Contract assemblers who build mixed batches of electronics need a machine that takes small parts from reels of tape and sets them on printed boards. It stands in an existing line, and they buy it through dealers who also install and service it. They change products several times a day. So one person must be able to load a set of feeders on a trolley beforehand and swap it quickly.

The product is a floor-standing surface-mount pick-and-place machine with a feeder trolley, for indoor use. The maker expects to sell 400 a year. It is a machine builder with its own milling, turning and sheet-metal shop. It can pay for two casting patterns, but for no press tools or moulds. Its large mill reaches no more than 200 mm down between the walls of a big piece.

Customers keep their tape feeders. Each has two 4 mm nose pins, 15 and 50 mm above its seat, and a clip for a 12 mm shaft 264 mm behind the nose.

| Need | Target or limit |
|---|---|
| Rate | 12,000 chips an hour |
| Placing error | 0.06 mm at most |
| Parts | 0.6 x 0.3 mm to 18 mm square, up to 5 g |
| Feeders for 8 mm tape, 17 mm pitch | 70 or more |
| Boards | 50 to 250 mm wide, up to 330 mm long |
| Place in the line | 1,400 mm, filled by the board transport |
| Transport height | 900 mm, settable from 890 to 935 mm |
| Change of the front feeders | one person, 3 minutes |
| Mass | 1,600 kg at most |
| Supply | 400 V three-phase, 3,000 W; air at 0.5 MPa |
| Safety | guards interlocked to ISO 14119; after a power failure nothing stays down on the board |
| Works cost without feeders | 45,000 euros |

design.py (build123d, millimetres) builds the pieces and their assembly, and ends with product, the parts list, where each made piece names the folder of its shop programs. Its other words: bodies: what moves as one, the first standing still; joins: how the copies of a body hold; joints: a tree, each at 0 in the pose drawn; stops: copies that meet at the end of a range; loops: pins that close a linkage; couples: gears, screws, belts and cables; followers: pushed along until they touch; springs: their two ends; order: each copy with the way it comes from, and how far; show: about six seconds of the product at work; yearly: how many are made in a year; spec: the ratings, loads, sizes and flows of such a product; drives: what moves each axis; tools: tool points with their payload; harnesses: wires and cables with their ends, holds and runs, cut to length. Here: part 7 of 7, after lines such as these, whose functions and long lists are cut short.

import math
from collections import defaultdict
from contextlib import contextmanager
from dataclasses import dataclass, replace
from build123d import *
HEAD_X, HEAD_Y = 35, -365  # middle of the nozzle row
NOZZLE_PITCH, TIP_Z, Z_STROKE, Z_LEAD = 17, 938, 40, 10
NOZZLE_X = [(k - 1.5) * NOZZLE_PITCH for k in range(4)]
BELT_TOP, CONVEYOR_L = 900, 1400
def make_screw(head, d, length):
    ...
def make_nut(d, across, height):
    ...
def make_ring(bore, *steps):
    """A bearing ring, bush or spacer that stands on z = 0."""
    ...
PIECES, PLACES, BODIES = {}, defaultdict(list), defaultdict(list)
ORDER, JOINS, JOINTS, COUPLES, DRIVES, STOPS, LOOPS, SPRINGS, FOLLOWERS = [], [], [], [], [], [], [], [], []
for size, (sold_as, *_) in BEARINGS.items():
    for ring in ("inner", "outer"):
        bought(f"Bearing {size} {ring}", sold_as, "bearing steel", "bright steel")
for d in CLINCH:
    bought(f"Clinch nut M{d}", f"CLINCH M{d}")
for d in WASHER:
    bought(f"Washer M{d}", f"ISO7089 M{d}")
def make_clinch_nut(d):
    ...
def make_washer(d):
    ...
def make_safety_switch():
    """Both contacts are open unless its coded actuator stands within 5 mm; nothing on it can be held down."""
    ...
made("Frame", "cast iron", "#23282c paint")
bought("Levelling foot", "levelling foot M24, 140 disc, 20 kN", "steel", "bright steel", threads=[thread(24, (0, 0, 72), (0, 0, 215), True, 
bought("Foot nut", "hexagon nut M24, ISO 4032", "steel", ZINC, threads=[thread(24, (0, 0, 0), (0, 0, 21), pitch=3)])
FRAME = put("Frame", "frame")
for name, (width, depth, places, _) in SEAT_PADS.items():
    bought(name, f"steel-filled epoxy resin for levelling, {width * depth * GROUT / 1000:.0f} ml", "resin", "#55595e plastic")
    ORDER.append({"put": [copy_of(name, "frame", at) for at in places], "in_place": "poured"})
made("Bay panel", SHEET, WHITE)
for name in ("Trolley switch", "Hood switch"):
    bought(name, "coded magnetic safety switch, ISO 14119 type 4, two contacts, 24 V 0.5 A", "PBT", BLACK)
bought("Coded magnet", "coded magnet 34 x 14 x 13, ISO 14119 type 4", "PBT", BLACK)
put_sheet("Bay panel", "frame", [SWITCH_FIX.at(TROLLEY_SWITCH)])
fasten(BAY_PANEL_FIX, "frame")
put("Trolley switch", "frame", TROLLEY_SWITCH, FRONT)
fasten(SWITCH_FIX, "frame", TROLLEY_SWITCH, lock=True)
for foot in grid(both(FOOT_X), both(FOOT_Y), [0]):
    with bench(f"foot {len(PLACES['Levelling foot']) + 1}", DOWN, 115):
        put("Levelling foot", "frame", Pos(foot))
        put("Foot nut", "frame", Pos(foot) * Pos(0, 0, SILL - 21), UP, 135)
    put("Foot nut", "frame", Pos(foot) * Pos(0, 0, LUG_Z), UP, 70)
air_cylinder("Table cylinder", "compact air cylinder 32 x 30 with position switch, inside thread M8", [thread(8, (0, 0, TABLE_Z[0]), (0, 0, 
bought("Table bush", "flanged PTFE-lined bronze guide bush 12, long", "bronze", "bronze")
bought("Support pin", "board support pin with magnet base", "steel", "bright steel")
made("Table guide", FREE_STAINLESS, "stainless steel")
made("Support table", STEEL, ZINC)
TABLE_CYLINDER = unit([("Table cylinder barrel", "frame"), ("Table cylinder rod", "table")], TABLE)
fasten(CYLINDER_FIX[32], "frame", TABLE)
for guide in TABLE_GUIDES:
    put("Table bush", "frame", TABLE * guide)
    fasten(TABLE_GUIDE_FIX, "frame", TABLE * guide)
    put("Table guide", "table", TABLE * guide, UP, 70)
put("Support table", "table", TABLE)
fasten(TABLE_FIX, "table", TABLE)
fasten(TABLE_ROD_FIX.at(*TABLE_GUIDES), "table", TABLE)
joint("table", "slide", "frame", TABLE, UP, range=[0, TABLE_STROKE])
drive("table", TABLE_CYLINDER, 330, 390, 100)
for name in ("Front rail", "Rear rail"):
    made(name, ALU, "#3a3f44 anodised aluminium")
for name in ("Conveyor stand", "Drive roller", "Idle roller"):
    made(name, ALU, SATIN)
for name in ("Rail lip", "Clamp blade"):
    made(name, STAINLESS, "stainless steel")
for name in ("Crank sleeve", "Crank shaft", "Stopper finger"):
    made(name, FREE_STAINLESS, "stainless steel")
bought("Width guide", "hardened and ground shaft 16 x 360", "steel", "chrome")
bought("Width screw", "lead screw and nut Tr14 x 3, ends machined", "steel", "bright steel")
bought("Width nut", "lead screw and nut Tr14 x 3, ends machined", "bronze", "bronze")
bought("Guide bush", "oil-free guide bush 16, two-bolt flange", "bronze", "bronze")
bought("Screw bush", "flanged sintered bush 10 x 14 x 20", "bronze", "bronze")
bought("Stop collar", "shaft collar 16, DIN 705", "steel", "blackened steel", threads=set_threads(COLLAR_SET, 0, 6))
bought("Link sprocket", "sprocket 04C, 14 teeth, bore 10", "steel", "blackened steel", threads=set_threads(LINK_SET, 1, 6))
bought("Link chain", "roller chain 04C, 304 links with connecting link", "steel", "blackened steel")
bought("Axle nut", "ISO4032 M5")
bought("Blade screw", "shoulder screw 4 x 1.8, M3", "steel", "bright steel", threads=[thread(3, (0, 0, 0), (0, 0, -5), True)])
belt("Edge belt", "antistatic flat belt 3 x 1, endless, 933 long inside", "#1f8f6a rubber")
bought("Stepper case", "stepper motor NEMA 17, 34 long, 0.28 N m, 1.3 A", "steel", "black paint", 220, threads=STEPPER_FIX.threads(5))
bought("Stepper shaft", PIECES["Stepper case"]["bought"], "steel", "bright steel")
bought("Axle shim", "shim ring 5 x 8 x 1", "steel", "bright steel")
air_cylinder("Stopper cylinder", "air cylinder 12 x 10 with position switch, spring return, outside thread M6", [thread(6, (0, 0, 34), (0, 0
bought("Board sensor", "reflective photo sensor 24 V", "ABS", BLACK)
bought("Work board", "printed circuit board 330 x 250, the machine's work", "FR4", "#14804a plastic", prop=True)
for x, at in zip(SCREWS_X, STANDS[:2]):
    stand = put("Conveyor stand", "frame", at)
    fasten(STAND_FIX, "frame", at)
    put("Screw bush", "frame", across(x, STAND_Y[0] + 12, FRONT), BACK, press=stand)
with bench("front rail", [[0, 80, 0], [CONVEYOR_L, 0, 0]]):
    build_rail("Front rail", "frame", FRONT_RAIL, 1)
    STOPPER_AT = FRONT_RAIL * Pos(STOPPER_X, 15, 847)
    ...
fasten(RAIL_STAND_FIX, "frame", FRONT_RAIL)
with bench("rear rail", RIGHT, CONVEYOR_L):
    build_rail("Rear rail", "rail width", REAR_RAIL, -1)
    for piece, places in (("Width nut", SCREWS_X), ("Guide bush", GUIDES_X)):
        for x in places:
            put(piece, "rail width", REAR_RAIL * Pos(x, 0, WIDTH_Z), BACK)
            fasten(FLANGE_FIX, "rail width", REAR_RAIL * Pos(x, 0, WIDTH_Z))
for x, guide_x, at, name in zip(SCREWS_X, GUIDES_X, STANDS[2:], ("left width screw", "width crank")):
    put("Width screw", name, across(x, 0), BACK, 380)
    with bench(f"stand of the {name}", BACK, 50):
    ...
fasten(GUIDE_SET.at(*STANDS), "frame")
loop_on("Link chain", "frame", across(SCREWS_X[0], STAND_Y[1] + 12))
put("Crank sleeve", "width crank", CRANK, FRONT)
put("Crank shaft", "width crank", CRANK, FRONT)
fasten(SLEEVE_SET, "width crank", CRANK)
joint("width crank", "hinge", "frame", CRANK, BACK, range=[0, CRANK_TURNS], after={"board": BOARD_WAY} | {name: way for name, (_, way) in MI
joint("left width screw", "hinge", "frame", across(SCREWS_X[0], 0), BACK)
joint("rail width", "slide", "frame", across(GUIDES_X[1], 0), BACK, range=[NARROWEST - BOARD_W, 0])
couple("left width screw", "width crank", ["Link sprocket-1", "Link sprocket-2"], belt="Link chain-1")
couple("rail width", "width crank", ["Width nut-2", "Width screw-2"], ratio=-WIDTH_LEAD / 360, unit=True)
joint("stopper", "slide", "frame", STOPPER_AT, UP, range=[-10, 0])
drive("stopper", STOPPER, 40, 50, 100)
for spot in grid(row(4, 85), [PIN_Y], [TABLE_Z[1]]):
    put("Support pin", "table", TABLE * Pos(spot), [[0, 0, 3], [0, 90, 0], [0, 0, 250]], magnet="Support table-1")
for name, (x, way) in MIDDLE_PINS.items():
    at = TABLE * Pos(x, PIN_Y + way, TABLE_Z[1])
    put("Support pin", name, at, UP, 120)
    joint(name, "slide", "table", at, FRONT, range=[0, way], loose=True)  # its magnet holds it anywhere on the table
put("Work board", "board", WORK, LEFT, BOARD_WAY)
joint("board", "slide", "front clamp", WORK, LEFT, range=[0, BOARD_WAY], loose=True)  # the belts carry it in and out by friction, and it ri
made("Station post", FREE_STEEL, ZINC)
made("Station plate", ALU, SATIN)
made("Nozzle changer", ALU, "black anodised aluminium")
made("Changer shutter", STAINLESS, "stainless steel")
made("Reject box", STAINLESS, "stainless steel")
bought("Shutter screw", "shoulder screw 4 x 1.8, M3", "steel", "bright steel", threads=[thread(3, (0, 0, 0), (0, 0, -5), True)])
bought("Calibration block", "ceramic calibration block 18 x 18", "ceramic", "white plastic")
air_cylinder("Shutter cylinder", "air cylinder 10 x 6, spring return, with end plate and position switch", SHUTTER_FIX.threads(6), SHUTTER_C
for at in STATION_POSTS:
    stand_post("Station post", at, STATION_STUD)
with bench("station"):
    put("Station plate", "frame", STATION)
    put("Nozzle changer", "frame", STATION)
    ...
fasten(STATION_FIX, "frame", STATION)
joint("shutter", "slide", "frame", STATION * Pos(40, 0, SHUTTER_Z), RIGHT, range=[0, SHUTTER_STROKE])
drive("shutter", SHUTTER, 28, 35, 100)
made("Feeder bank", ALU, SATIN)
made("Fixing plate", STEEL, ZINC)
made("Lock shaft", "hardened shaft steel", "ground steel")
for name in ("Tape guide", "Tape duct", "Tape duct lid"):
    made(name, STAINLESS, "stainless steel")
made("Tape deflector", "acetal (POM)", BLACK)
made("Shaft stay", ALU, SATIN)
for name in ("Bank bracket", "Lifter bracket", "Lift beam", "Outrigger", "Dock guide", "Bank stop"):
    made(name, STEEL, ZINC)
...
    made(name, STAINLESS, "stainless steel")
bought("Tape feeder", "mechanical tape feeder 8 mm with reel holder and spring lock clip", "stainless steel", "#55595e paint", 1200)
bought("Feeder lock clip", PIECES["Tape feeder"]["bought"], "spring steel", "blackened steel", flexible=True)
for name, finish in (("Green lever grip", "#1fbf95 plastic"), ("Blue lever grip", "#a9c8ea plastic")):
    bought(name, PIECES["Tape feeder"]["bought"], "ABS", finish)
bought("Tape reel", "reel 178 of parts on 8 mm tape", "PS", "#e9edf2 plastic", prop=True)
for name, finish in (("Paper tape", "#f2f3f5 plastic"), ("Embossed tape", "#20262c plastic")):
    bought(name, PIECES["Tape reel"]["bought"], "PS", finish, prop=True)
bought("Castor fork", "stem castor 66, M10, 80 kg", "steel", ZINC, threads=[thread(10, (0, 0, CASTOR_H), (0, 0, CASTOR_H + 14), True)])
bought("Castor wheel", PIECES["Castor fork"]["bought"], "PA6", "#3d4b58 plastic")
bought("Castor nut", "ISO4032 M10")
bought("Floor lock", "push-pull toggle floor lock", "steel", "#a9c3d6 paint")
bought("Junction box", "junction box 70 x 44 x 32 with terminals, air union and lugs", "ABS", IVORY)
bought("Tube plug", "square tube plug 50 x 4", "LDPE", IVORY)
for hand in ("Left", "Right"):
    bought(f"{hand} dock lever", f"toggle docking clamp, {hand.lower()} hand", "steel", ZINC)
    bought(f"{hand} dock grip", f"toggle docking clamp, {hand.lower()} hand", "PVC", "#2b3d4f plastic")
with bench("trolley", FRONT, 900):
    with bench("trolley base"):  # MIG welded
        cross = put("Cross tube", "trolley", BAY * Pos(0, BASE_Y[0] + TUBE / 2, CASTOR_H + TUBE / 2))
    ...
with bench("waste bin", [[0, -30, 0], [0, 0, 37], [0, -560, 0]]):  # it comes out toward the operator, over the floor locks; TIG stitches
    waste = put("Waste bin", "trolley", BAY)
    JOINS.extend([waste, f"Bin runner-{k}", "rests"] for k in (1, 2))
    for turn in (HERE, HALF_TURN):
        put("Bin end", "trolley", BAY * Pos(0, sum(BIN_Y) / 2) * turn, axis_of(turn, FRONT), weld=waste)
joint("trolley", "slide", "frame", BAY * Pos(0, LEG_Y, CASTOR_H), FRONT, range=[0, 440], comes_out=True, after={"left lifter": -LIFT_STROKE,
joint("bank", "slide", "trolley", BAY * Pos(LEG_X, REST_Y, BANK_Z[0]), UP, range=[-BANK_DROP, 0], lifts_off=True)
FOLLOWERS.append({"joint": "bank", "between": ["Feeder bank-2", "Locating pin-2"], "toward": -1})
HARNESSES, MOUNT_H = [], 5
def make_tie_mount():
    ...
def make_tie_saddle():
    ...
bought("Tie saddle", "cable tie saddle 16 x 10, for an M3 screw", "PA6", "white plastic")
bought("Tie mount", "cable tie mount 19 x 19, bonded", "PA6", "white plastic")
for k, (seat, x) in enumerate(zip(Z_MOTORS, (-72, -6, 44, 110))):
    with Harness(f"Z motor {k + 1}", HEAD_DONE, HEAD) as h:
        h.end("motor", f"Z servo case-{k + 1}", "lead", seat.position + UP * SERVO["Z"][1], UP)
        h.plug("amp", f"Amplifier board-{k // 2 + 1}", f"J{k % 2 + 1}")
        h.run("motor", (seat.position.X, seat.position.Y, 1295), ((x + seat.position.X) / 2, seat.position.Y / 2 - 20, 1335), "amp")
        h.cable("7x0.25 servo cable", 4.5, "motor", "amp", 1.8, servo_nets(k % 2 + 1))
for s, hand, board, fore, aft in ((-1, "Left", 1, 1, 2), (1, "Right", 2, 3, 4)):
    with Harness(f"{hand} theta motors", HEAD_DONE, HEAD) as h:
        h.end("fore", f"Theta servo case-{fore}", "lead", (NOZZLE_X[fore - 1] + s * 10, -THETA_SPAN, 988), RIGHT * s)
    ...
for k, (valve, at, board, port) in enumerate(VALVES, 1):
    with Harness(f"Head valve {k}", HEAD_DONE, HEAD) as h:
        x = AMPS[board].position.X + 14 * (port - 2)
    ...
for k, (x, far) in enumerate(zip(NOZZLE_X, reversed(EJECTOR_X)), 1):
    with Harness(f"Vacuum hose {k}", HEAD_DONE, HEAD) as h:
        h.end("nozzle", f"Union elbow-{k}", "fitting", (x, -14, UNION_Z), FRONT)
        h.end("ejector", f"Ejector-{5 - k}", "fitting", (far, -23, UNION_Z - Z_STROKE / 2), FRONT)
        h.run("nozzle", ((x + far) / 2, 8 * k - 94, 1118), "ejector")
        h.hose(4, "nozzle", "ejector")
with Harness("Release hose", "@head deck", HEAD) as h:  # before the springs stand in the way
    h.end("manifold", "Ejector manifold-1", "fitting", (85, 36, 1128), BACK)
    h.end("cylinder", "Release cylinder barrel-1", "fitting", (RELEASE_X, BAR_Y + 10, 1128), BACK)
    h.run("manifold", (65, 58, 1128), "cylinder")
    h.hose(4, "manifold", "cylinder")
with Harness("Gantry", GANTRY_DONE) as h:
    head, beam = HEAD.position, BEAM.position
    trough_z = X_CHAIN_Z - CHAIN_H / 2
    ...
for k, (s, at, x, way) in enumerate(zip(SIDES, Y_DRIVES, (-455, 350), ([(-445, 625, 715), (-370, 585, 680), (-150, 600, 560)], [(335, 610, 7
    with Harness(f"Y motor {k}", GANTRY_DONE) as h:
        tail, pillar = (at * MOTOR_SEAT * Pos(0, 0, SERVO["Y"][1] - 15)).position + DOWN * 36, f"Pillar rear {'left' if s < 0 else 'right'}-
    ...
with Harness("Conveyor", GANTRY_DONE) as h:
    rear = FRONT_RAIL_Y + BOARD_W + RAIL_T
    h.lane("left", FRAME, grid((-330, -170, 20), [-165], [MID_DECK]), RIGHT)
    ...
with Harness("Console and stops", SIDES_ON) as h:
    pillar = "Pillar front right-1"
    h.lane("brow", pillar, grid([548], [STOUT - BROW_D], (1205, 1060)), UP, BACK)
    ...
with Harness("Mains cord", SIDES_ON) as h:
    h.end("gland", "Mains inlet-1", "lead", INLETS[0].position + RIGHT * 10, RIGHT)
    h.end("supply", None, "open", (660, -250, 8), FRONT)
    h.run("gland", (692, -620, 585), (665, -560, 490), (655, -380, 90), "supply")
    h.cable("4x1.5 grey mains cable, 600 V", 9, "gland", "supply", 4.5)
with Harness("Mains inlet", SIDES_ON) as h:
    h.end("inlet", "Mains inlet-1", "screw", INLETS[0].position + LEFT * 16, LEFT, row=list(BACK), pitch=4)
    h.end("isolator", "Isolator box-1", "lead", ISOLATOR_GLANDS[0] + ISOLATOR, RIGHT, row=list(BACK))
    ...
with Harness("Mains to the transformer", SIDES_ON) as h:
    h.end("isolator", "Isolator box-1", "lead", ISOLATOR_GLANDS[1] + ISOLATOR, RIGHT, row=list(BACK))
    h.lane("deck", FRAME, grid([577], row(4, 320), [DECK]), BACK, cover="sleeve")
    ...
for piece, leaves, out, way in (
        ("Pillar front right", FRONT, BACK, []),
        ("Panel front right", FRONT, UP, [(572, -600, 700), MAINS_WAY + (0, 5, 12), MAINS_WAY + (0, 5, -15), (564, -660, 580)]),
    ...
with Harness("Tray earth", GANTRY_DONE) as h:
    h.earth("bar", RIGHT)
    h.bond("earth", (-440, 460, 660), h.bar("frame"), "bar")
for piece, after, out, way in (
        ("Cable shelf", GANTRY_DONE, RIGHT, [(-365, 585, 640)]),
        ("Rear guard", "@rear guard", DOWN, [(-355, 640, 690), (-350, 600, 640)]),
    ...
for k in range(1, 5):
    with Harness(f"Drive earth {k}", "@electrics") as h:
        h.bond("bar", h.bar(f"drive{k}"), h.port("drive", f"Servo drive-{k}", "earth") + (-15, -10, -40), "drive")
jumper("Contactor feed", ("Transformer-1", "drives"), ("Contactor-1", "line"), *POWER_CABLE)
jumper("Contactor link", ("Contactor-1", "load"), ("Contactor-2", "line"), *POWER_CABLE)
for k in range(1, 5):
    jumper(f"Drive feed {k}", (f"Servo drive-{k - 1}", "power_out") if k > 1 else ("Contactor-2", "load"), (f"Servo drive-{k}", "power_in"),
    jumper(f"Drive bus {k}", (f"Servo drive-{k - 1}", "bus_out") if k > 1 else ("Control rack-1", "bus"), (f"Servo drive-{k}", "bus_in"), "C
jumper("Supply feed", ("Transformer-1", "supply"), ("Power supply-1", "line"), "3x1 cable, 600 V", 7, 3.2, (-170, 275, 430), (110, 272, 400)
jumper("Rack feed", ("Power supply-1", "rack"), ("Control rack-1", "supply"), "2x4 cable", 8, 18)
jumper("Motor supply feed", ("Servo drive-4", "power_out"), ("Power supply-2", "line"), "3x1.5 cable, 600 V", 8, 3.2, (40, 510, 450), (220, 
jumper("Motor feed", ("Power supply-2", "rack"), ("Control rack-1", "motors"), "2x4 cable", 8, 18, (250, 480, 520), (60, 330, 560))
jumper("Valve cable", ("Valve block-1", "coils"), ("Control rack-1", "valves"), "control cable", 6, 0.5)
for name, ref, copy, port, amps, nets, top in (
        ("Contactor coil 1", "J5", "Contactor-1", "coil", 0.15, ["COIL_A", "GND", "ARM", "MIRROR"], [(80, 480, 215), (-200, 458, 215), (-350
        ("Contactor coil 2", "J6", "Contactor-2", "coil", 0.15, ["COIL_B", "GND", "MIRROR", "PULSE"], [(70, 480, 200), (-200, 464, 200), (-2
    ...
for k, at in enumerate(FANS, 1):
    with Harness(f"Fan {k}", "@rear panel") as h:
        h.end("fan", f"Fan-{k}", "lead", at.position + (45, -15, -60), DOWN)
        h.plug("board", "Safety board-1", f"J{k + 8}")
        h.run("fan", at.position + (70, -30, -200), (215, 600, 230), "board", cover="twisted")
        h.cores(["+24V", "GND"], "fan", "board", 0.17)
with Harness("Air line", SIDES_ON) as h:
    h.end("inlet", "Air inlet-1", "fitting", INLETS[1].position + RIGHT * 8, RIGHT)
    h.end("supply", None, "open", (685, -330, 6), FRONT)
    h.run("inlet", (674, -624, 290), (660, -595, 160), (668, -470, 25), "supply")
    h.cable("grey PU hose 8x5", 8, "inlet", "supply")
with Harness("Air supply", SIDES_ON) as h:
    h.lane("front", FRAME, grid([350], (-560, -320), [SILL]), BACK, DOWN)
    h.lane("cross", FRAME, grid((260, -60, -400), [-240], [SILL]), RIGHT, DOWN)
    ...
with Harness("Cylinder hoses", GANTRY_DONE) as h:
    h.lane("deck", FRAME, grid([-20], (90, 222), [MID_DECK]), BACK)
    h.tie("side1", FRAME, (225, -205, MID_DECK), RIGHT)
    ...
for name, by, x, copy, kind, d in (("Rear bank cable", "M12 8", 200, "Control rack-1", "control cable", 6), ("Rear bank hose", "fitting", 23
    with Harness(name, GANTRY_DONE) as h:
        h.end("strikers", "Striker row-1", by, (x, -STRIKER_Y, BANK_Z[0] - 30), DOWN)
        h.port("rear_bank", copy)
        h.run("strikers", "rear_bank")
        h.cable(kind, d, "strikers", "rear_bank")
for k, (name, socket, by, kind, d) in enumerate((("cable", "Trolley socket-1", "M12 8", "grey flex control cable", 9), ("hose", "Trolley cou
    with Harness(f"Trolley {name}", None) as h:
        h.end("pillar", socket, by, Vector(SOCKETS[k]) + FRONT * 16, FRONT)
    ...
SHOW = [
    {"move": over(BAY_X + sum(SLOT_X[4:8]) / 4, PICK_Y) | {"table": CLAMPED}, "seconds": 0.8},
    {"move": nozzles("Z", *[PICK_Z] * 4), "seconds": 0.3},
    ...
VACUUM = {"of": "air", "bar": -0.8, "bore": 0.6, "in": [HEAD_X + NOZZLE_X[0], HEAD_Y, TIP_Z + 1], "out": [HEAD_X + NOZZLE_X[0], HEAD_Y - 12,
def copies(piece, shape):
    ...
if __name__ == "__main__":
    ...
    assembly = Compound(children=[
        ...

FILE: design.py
        *copies("Y trough", make_y_trough()),  # Y trough
        *copies("Clinch nut M4", make_clinch_nut(4)),  # Clinch nut M4
        *copies("Y energy chain", make_energy_chain(*Y_CHAIN_RUNS)),  # Y energy chain
        *copies("Y chain arm", make_y_chain_arm()),  # Y chain arm
        *copies("Chain lug", make_chain_lug()),  # Chain lug
        *copies("X trough", make_x_trough()),  # X trough
        *copies("X energy chain", make_energy_chain(*X_CHAIN_RUNS)),  # X energy chain
        *copies("X chain arm", make_x_chain_arm()),  # X chain arm
        *copies("Electrics tray", make_electrics_tray()),  # Electrics tray
        *copies("Clinch nut M5", make_clinch_nut(5)),  # Clinch nut M5
        *copies("Transformer", make_tray_unit("Transformer")),  # Transformer
        *copies("Control rack", make_tray_unit("Control rack")),  # Control rack
        *copies("Power supply", make_tray_unit("Power supply")),  # Power supply
        *copies("Valve block", make_tray_unit("Valve block")),  # Valve block
        *copies("Contactor", make_tray_unit("Contactor")),  # Contactor
        *copies("Servo drive", make_tray_unit("Servo drive")),  # Servo drive
        *copies("Safety board", make_safety_board()),  # Safety board
        *copies("Cable shelf", make_cable_shelf()),  # Cable shelf
        *copies("Electrics lid", make_electrics_lid()),  # Electrics lid
        *copies("Panel front left", make_panel_front_left()),  # Panel front left
        *copies("Pillar front left", make_pillar_front_left()),  # Pillar front left
        *copies("Hood stop", make_hood_stop()),  # Hood stop
        *copies("Feeder switch box", make_pendant()),  # Feeder switch box
        *copies("Panel front right", make_panel_front_right()),  # Panel front right
        *copies("Pressure gauge", make_gauge()),  # Pressure gauge
        *copies("Gauge dial", make_gauge_dial()),  # Gauge dial
        *copies("Panel nut M40", make_nut(40, PANEL_NUTS[40][1], 4)),  # Panel nut M40
        *copies("Pillar front right", make_pillar_front_right()),  # Pillar front right
        *copies("Hood switch", make_safety_switch()),  # Hood switch
        *copies("Stop plate", make_ring(22.3, (56, 1))),  # Stop plate
        *copies("Emergency stop", make_round_unit(22, 45, (29, 10), (20, 16), (32, 30))),  # Emergency stop
        *copies("Panel nut M22", make_nut(22, PANEL_NUTS[22][1], 4)),  # Panel nut M22
        *copies("Earth stud", make_earth_stud()),  # Earth stud
        *copies("Earth bar", make_earth_bar()),  # Earth bar
        *copies("Earth washer", make_washer(5)),  # Earth washer
        *copies("Earth nut", make_nut(5, 8, 4.7)),  # Earth nut
        *copies("Green button", make_square_button()),  # Green button
        *copies("Panel nut M16", make_nut(16, PANEL_NUTS[16][1], 4)),  # Panel nut M16
        *copies("Amber button", make_square_button()),  # Amber button
        *copies("Red button", make_square_button()),  # Red button
        *copies("Black button", make_round_unit(16, 32, (18, 3), (13, 8))),  # Black button
        *copies("Isolator", make_round_unit(22, 50, (50, 14), grip=16)),  # Isolator
        *copies("Isolator box", make_isolator_box()),  # Isolator box
        *copies("Bank selector", make_round_unit(16, 32, (24, 10), grip=10)),  # Bank selector
        *copies("Trolley socket", make_round_unit(16, 20, (28, 4), (22, 16))),  # Trolley socket
        *copies("Trolley coupling", make_round_unit(16, 20, (28, 4), (22, 16))),  # Trolley coupling
        *copies("Keyboard grommet", make_grommet(16, 12)),  # Keyboard grommet
        *copies("LCD housing", make_lcd_housing()),  # LCD housing
        *copies("LCD screen", make_lcd_screen()),  # LCD screen
        *copies("Keyboard shelf", make_keyboard_shelf()),  # Keyboard shelf
        *copies("Keyboard", make_keyboard()),  # Keyboard
        *copies("Panel rear left", make_panel_rear_left()),  # Panel rear left
        *copies("Pillar rear left", make_pillar_rear_left()),  # Pillar rear left
        *copies("Panel rear right", make_panel_rear_right()),  # Panel rear right
        *copies("Pillar rear right", make_pillar_rear_right()),  # Pillar rear right
        *copies("Mains grommet", make_grommet(25, 19)),  # Mains grommet
        *copies("Head cover", make_head_cover()),  # Head cover
        *copies("Head guard", make_head_guard()),  # Head guard
        *copies("Left skirt", make_left_skirt()),  # Left skirt
        *copies("Air valve", make_round_unit(22, 60, (62, 3), (44, 22), grip=10)),  # Air valve
        *copies("Left cover", make_left_cover()),  # Left cover
        *copies("Side guard", make_side_guard()),  # Side guard
        *copies("Belt guard", make_belt_guard()),  # Belt guard
        *copies("Right skirt", make_right_skirt()),  # Right skirt
        *copies("Mains inlet", make_round_unit(22, 16, (28, 10))),  # Mains inlet
        *copies("Air inlet", make_round_unit(22, 16, (26, 8))),  # Air inlet
        *copies("Right cover", make_right_cover()),  # Right cover
        *copies("CRT housing", make_crt_housing()),  # CRT housing
        *copies("CRT screen", make_crt_screen()),  # CRT screen
        *copies("Tower pole", make_tower_pole()),  # Tower pole
        *copies("Green lens", make_ring(12, (TOWER_D, LENS_H))),  # Green lens
        *copies("Amber lens", make_ring(12, (TOWER_D, LENS_H))),  # Amber lens
        *copies("Red lens", make_ring(12, (TOWER_D, LENS_H))),  # Red lens
        *copies("Roof cap", make_roof_cap()),  # Roof cap
        *copies("Rear panel", make_rear_panel()),  # Rear panel
        *copies("Fan", make_fan()),  # Fan
        *copies("Rear guard", make_rear_guard()),  # Rear guard
        *copies("Slot blank", make_slot_blank()),  # Slot blank
        *copies("Roof", make_roof()),  # Roof
        *copies("Strut bracket", make_strut_bracket()),  # Strut bracket
        *copies("Hood", make_hood()),  # Hood
        *copies("Hood arm", make_hood_arm()),  # Hood arm
        *copies("Window tape", make_window_tape()),  # Window tape
        *copies("Window", make_window()),  # Window
        *copies("Hood handle", make_hood_handle()),  # Hood handle
        *copies("Hinge roof leaf", make_hinge_leaf(1)),  # Hinge roof leaf
        *copies("Hinge hood leaf", make_hinge_leaf(-1)),  # Hinge hood leaf
        *copies("Gas spring tube", make_strut_part(15, 200, 6.1)),  # Gas spring tube
        *copies("Gas spring rod", make_strut_part(6, 170, 0)),  # Gas spring rod
        *copies("Gas spring stud", make_strut_stud()),  # Gas spring stud
        *copies("Cross tube", make_cross_tube()),  # Cross tube
        *copies("Base tube", make_base_tube()),  # Base tube
        *copies("Trolley leg", make_trolley_leg()),  # Trolley leg
        *copies("Trolley floor", make_trolley_floor()),  # Trolley floor
        *copies("Trolley post", make_trolley_post()),  # Trolley post
        *copies("Nut bar", make_nut_bar()),  # Nut bar
        *copies("Trolley arm", make_trolley_arm()),  # Trolley arm
        *copies("Bin runner", make_bin_runner()),  # Bin runner
        *copies("Clamp plate", make_clamp_plate()),  # Clamp plate
        *copies("Bank rest", make_bank_rest()),  # Bank rest
        *copies("Bin stop", make_bin_stop()),  # Bin stop
        *copies("Tape chute", make_tape_chute()),  # Tape chute
        *copies("Bank prop", make_bank_prop()),  # Bank prop
        *copies("Castor fork", make_castor_fork()),  # Castor fork
        *copies("Castor wheel", make_castor_wheel()),  # Castor wheel
        *copies("Castor nut", make_nut(10, 16, 8.4)),  # Castor nut
        *copies("Tube plug", make_tube_plug()),  # Tube plug
        *copies("Junction box", make_junction_box()),  # Junction box
        *copies("Floor lock", make_floor_lock()),  # Floor lock
        *copies("Waste bin", make_waste_bin()),  # Waste bin
        *copies("Bin end", make_bin_end()),  # Bin end
        *copies("Reel box", make_reel_box()),  # Reel box
        *copies("Slot strip", make_slot_strip()),  # Slot strip
        *copies("Handle boss", make_handle_boss()),  # Handle boss
        *copies("Handle bar", make_handle_bar()),  # Handle bar
        *copies("Handle arm", make_handle_arm()),  # Handle arm
        *copies("Left dock lever", make_dock_lever(-1)),  # Left dock lever
        *copies("Left dock grip", make_dock_grip()),  # Left dock grip
        *copies("Right dock lever", make_dock_lever(1)),  # Right dock lever
        *copies("Right dock grip", make_dock_grip()),  # Right dock grip
        *copies("Left cheek", make_left_cheek()),  # Left cheek
        *copies("Right cheek", make_right_cheek()),  # Right cheek
        *copies("Tape feeder", make_tape_feeder()),  # Tape feeder
        *copies("Feeder lock clip", make_feeder_lock_clip()),  # Feeder lock clip
        *copies("Green lever grip", make_lever_grip()),  # Green lever grip
        *copies("Tape reel", make_tape_reel()),  # Tape reel
        *copies("Paper tape", make_tape()),  # Paper tape
        *copies("Blue lever grip", make_lever_grip()),  # Blue lever grip
        *copies("Embossed tape", make_tape()),  # Embossed tape
        *copies("Tie mount", make_tie_mount()),  # Tie mount
        *copies("Tie saddle", make_tie_saddle()),  # Tie saddle
        *copies("Button screw M3x6, thread lock", make_screw("Button", 3, 6)),  # Button screw M3x6, thread lock
        *copies("Button screw M3x8", make_screw("Button", 3, 8)),  # Button screw M3x8
        *copies("Button screw M3x8, thread lock", make_screw("Button", 3, 8)),  # Button screw M3x8, thread lock
        *copies("Button screw M4x10", make_screw("Button", 4, 10)),  # Button screw M4x10
        *copies("Button screw M4x10, thread lock", make_screw("Button", 4, 10)),  # Button screw M4x10, thread lock
        *copies("Button screw M4x8", make_screw("Button", 4, 8)),  # Button screw M4x8
        *copies("Button screw M4x8, thread lock", make_screw("Button", 4, 8)),  # Button screw M4x8, thread lock
        *copies("Button screw M5x12", make_screw("Button", 5, 12)),  # Button screw M5x12
        *copies("Button screw M5x25", make_screw("Button", 5, 25)),  # Button screw M5x25
        *copies("Button screw M5x8", make_screw("Button", 5, 8)),  # Button screw M5x8
        *copies("Cap screw M10x40", make_screw("Cap", 10, 40)),  # Cap screw M10x40
        *copies("Cap screw M2x6, thread lock", make_screw("Cap", 2, 6)),  # Cap screw M2x6, thread lock
        *copies("Cap screw M3x10", make_screw("Cap", 3, 10)),  # Cap screw M3x10
        *copies("Cap screw M3x10, thread lock", make_screw("Cap", 3, 10)),  # Cap screw M3x10, thread lock
        *copies("Cap screw M3x12", make_screw("Cap", 3, 12)),  # Cap screw M3x12
        *copies("Cap screw M3x12, thread lock", make_screw("Cap", 3, 12)),  # Cap screw M3x12, thread lock
        *copies("Cap screw M3x16, thread lock", make_screw("Cap", 3, 16)),  # Cap screw M3x16, thread lock
        *copies("Cap screw M3x20", make_screw("Cap", 3, 20)),  # Cap screw M3x20
        *copies("Cap screw M3x20, thread lock", make_screw("Cap", 3, 20)),  # Cap screw M3x20, thread lock
        *copies("Cap screw M3x30", make_screw("Cap", 3, 30)),  # Cap screw M3x30
        *copies("Cap screw M3x8, thread lock", make_screw("Cap", 3, 8)),  # Cap screw M3x8, thread lock
        *copies("Cap screw M4x10, thread lock", make_screw("Cap", 4, 10)),  # Cap screw M4x10, thread lock
        *copies("Cap screw M4x12", make_screw("Cap", 4, 12)),  # Cap screw M4x12
        *copies("Cap screw M4x12, thread lock", make_screw("Cap", 4, 12)),  # Cap screw M4x12, thread lock

        *copies("Cap screw M4x16", make_screw("Cap", 4, 16)),  # Cap screw M4x16
        *copies("Cap screw M4x16, thread lock", make_screw("Cap", 4, 16)),  # Cap screw M4x16, thread lock
        *copies("Cap screw M4x20", make_screw("Cap", 4, 20)),  # Cap screw M4x20
        *copies("Cap screw M4x20, thread lock", make_screw("Cap", 4, 20)),  # Cap screw M4x20, thread lock
        *copies("Cap screw M4x25, thread lock", make_screw("Cap", 4, 25)),  # Cap screw M4x25, thread lock
        *copies("Cap screw M5x12", make_screw("Cap", 5, 12)),  # Cap screw M5x12
        *copies("Cap screw M5x12, thread lock", make_screw("Cap", 5, 12)),  # Cap screw M5x12, thread lock
        *copies("Cap screw M5x16", make_screw("Cap", 5, 16)),  # Cap screw M5x16
        *copies("Cap screw M5x16, thread lock", make_screw("Cap", 5, 16)),  # Cap screw M5x16, thread lock
        *copies("Cap screw M5x20, thread lock", make_screw("Cap", 5, 20)),  # Cap screw M5x20, thread lock
        *copies("Cap screw M5x25, thread lock", make_screw("Cap", 5, 25)),  # Cap screw M5x25, thread lock
        *copies("Cap screw M5x35, thread lock", make_screw("Cap", 5, 35)),  # Cap screw M5x35, thread lock
        *copies("Cap screw M5x40", make_screw("Cap", 5, 40)),  # Cap screw M5x40
        *copies("Cap screw M5x55, thread lock", make_screw("Cap", 5, 55)),  # Cap screw M5x55, thread lock
        *copies("Cap screw M5x70", make_screw("Cap", 5, 70)),  # Cap screw M5x70
        *copies("Cap screw M5x8", make_screw("Cap", 5, 8)),  # Cap screw M5x8
        *copies("Cap screw M6x12", make_screw("Cap", 6, 12)),  # Cap screw M6x12
        *copies("Cap screw M6x16", make_screw("Cap", 6, 16)),  # Cap screw M6x16
        *copies("Cap screw M6x16, thread lock", make_screw("Cap", 6, 16)),  # Cap screw M6x16, thread lock
        *copies("Cap screw M6x25", make_screw("Cap", 6, 25)),  # Cap screw M6x25
        *copies("Cap screw M6x25, thread lock", make_screw("Cap", 6, 25)),  # Cap screw M6x25, thread lock
        *copies("Cap screw M6x30", make_screw("Cap", 6, 30)),  # Cap screw M6x30
        *copies("Cap screw M6x65", make_screw("Cap", 6, 65)),  # Cap screw M6x65
        *copies("Cap screw M6x80", make_screw("Cap", 6, 80)),  # Cap screw M6x80
        *copies("Cap screw M8x16", make_screw("Cap", 8, 16)),  # Cap screw M8x16
        *copies("Cap screw M8x20", make_screw("Cap", 8, 20)),  # Cap screw M8x20
        *copies("Cap screw M8x25", make_screw("Cap", 8, 25)),  # Cap screw M8x25
        *copies("Cap screw M8x25, thread lock", make_screw("Cap", 8, 25)),  # Cap screw M8x25, thread lock
        *copies("Cap screw M8x30", make_screw("Cap", 8, 30)),  # Cap screw M8x30
        *copies("Cap screw M8x55", make_screw("Cap", 8, 55)),  # Cap screw M8x55
        *copies("Cap screw M8x80", make_screw("Cap", 8, 80)),  # Cap screw M8x80
        *copies("Set screw M3x3, thread lock", make_screw("Set", 3, 3)),  # Set screw M3x3, thread lock
        *copies("Set screw M3x5, thread lock", make_screw("Set", 3, 5)),  # Set screw M3x5, thread lock
        *copies("Set screw M4x5, thread lock", make_screw("Set", 4, 5)),  # Set screw M4x5, thread lock
        *copies("Set screw M4x6, thread lock", make_screw("Set", 4, 6)),  # Set screw M4x6, thread lock
        *copies("Set screw M6x16, thread lock", make_screw("Set", 6, 16)),  # Set screw M6x16, thread lock
        *copies("Set screw M6x8, thread lock", make_screw("Set", 6, 8)),  # Set screw M6x8, thread lock
        *copies("Set screw M8x20, thread lock", make_screw("Set", 8, 20)),  # Set screw M8x20, thread lock
        *copies("Set screw M8x25, thread lock", make_screw("Set", 8, 25)),  # Set screw M8x25, thread lock
        *copies("Sunk screw M2x5, thread lock", make_screw("Sunk", 2, 5)),  # Sunk screw M2x5, thread lock
        *copies("Sunk screw M3x8", make_screw("Sunk", 3, 8)),  # Sunk screw M3x8
        *copies("Sunk screw M6x20, thread lock", make_screw("Sunk", 6, 20)),  # Sunk screw M6x20, thread lock
        *copies("Sunk screw M6x25", make_screw("Sunk", 6, 25)),  # Sunk screw M6x25
        *copies("Sunk screw M8x20, thread lock", make_screw("Sunk", 8, 20)),  # Sunk screw M8x20, thread lock
        *copies("Washer M3", make_washer(3)),  # Washer M3
        *copies("Washer M5", make_washer(5)),  # Washer M5
        *copies("Washer M6", make_washer(6)),  # Washer M6
        *copies("Washer M8", make_washer(8)),  # Washer M8
    ])

product = {
    "name": "High-speed SMT pick-and-place machine",
    "yearly": 400,
    "pieces": PIECES,
    "bodies": dict(BODIES),
    "joins": JOINS,
    "joints": JOINTS,
    "stops": STOPS,
    "loops": LOOPS,
    "couples": COUPLES,
    "followers": FOLLOWERS,
    "springs": SPRINGS,
    "drives": DRIVES,
    "tools": [{"on": f"Nozzle-{k}", "at": [HEAD_X + x, HEAD_Y, TIP_Z], "payload_kg": 0.005} for k, x in enumerate(NOZZLE_X, 1)],
    "harnesses": HARNESSES,
    "order": ORDER,
    "show": SHOW,
    "spec": {"grams": 1400000, "size": [CONVEYOR_L, None, None], "volts": 400, "watts": 3000, "flows": [VACUUM]},
}
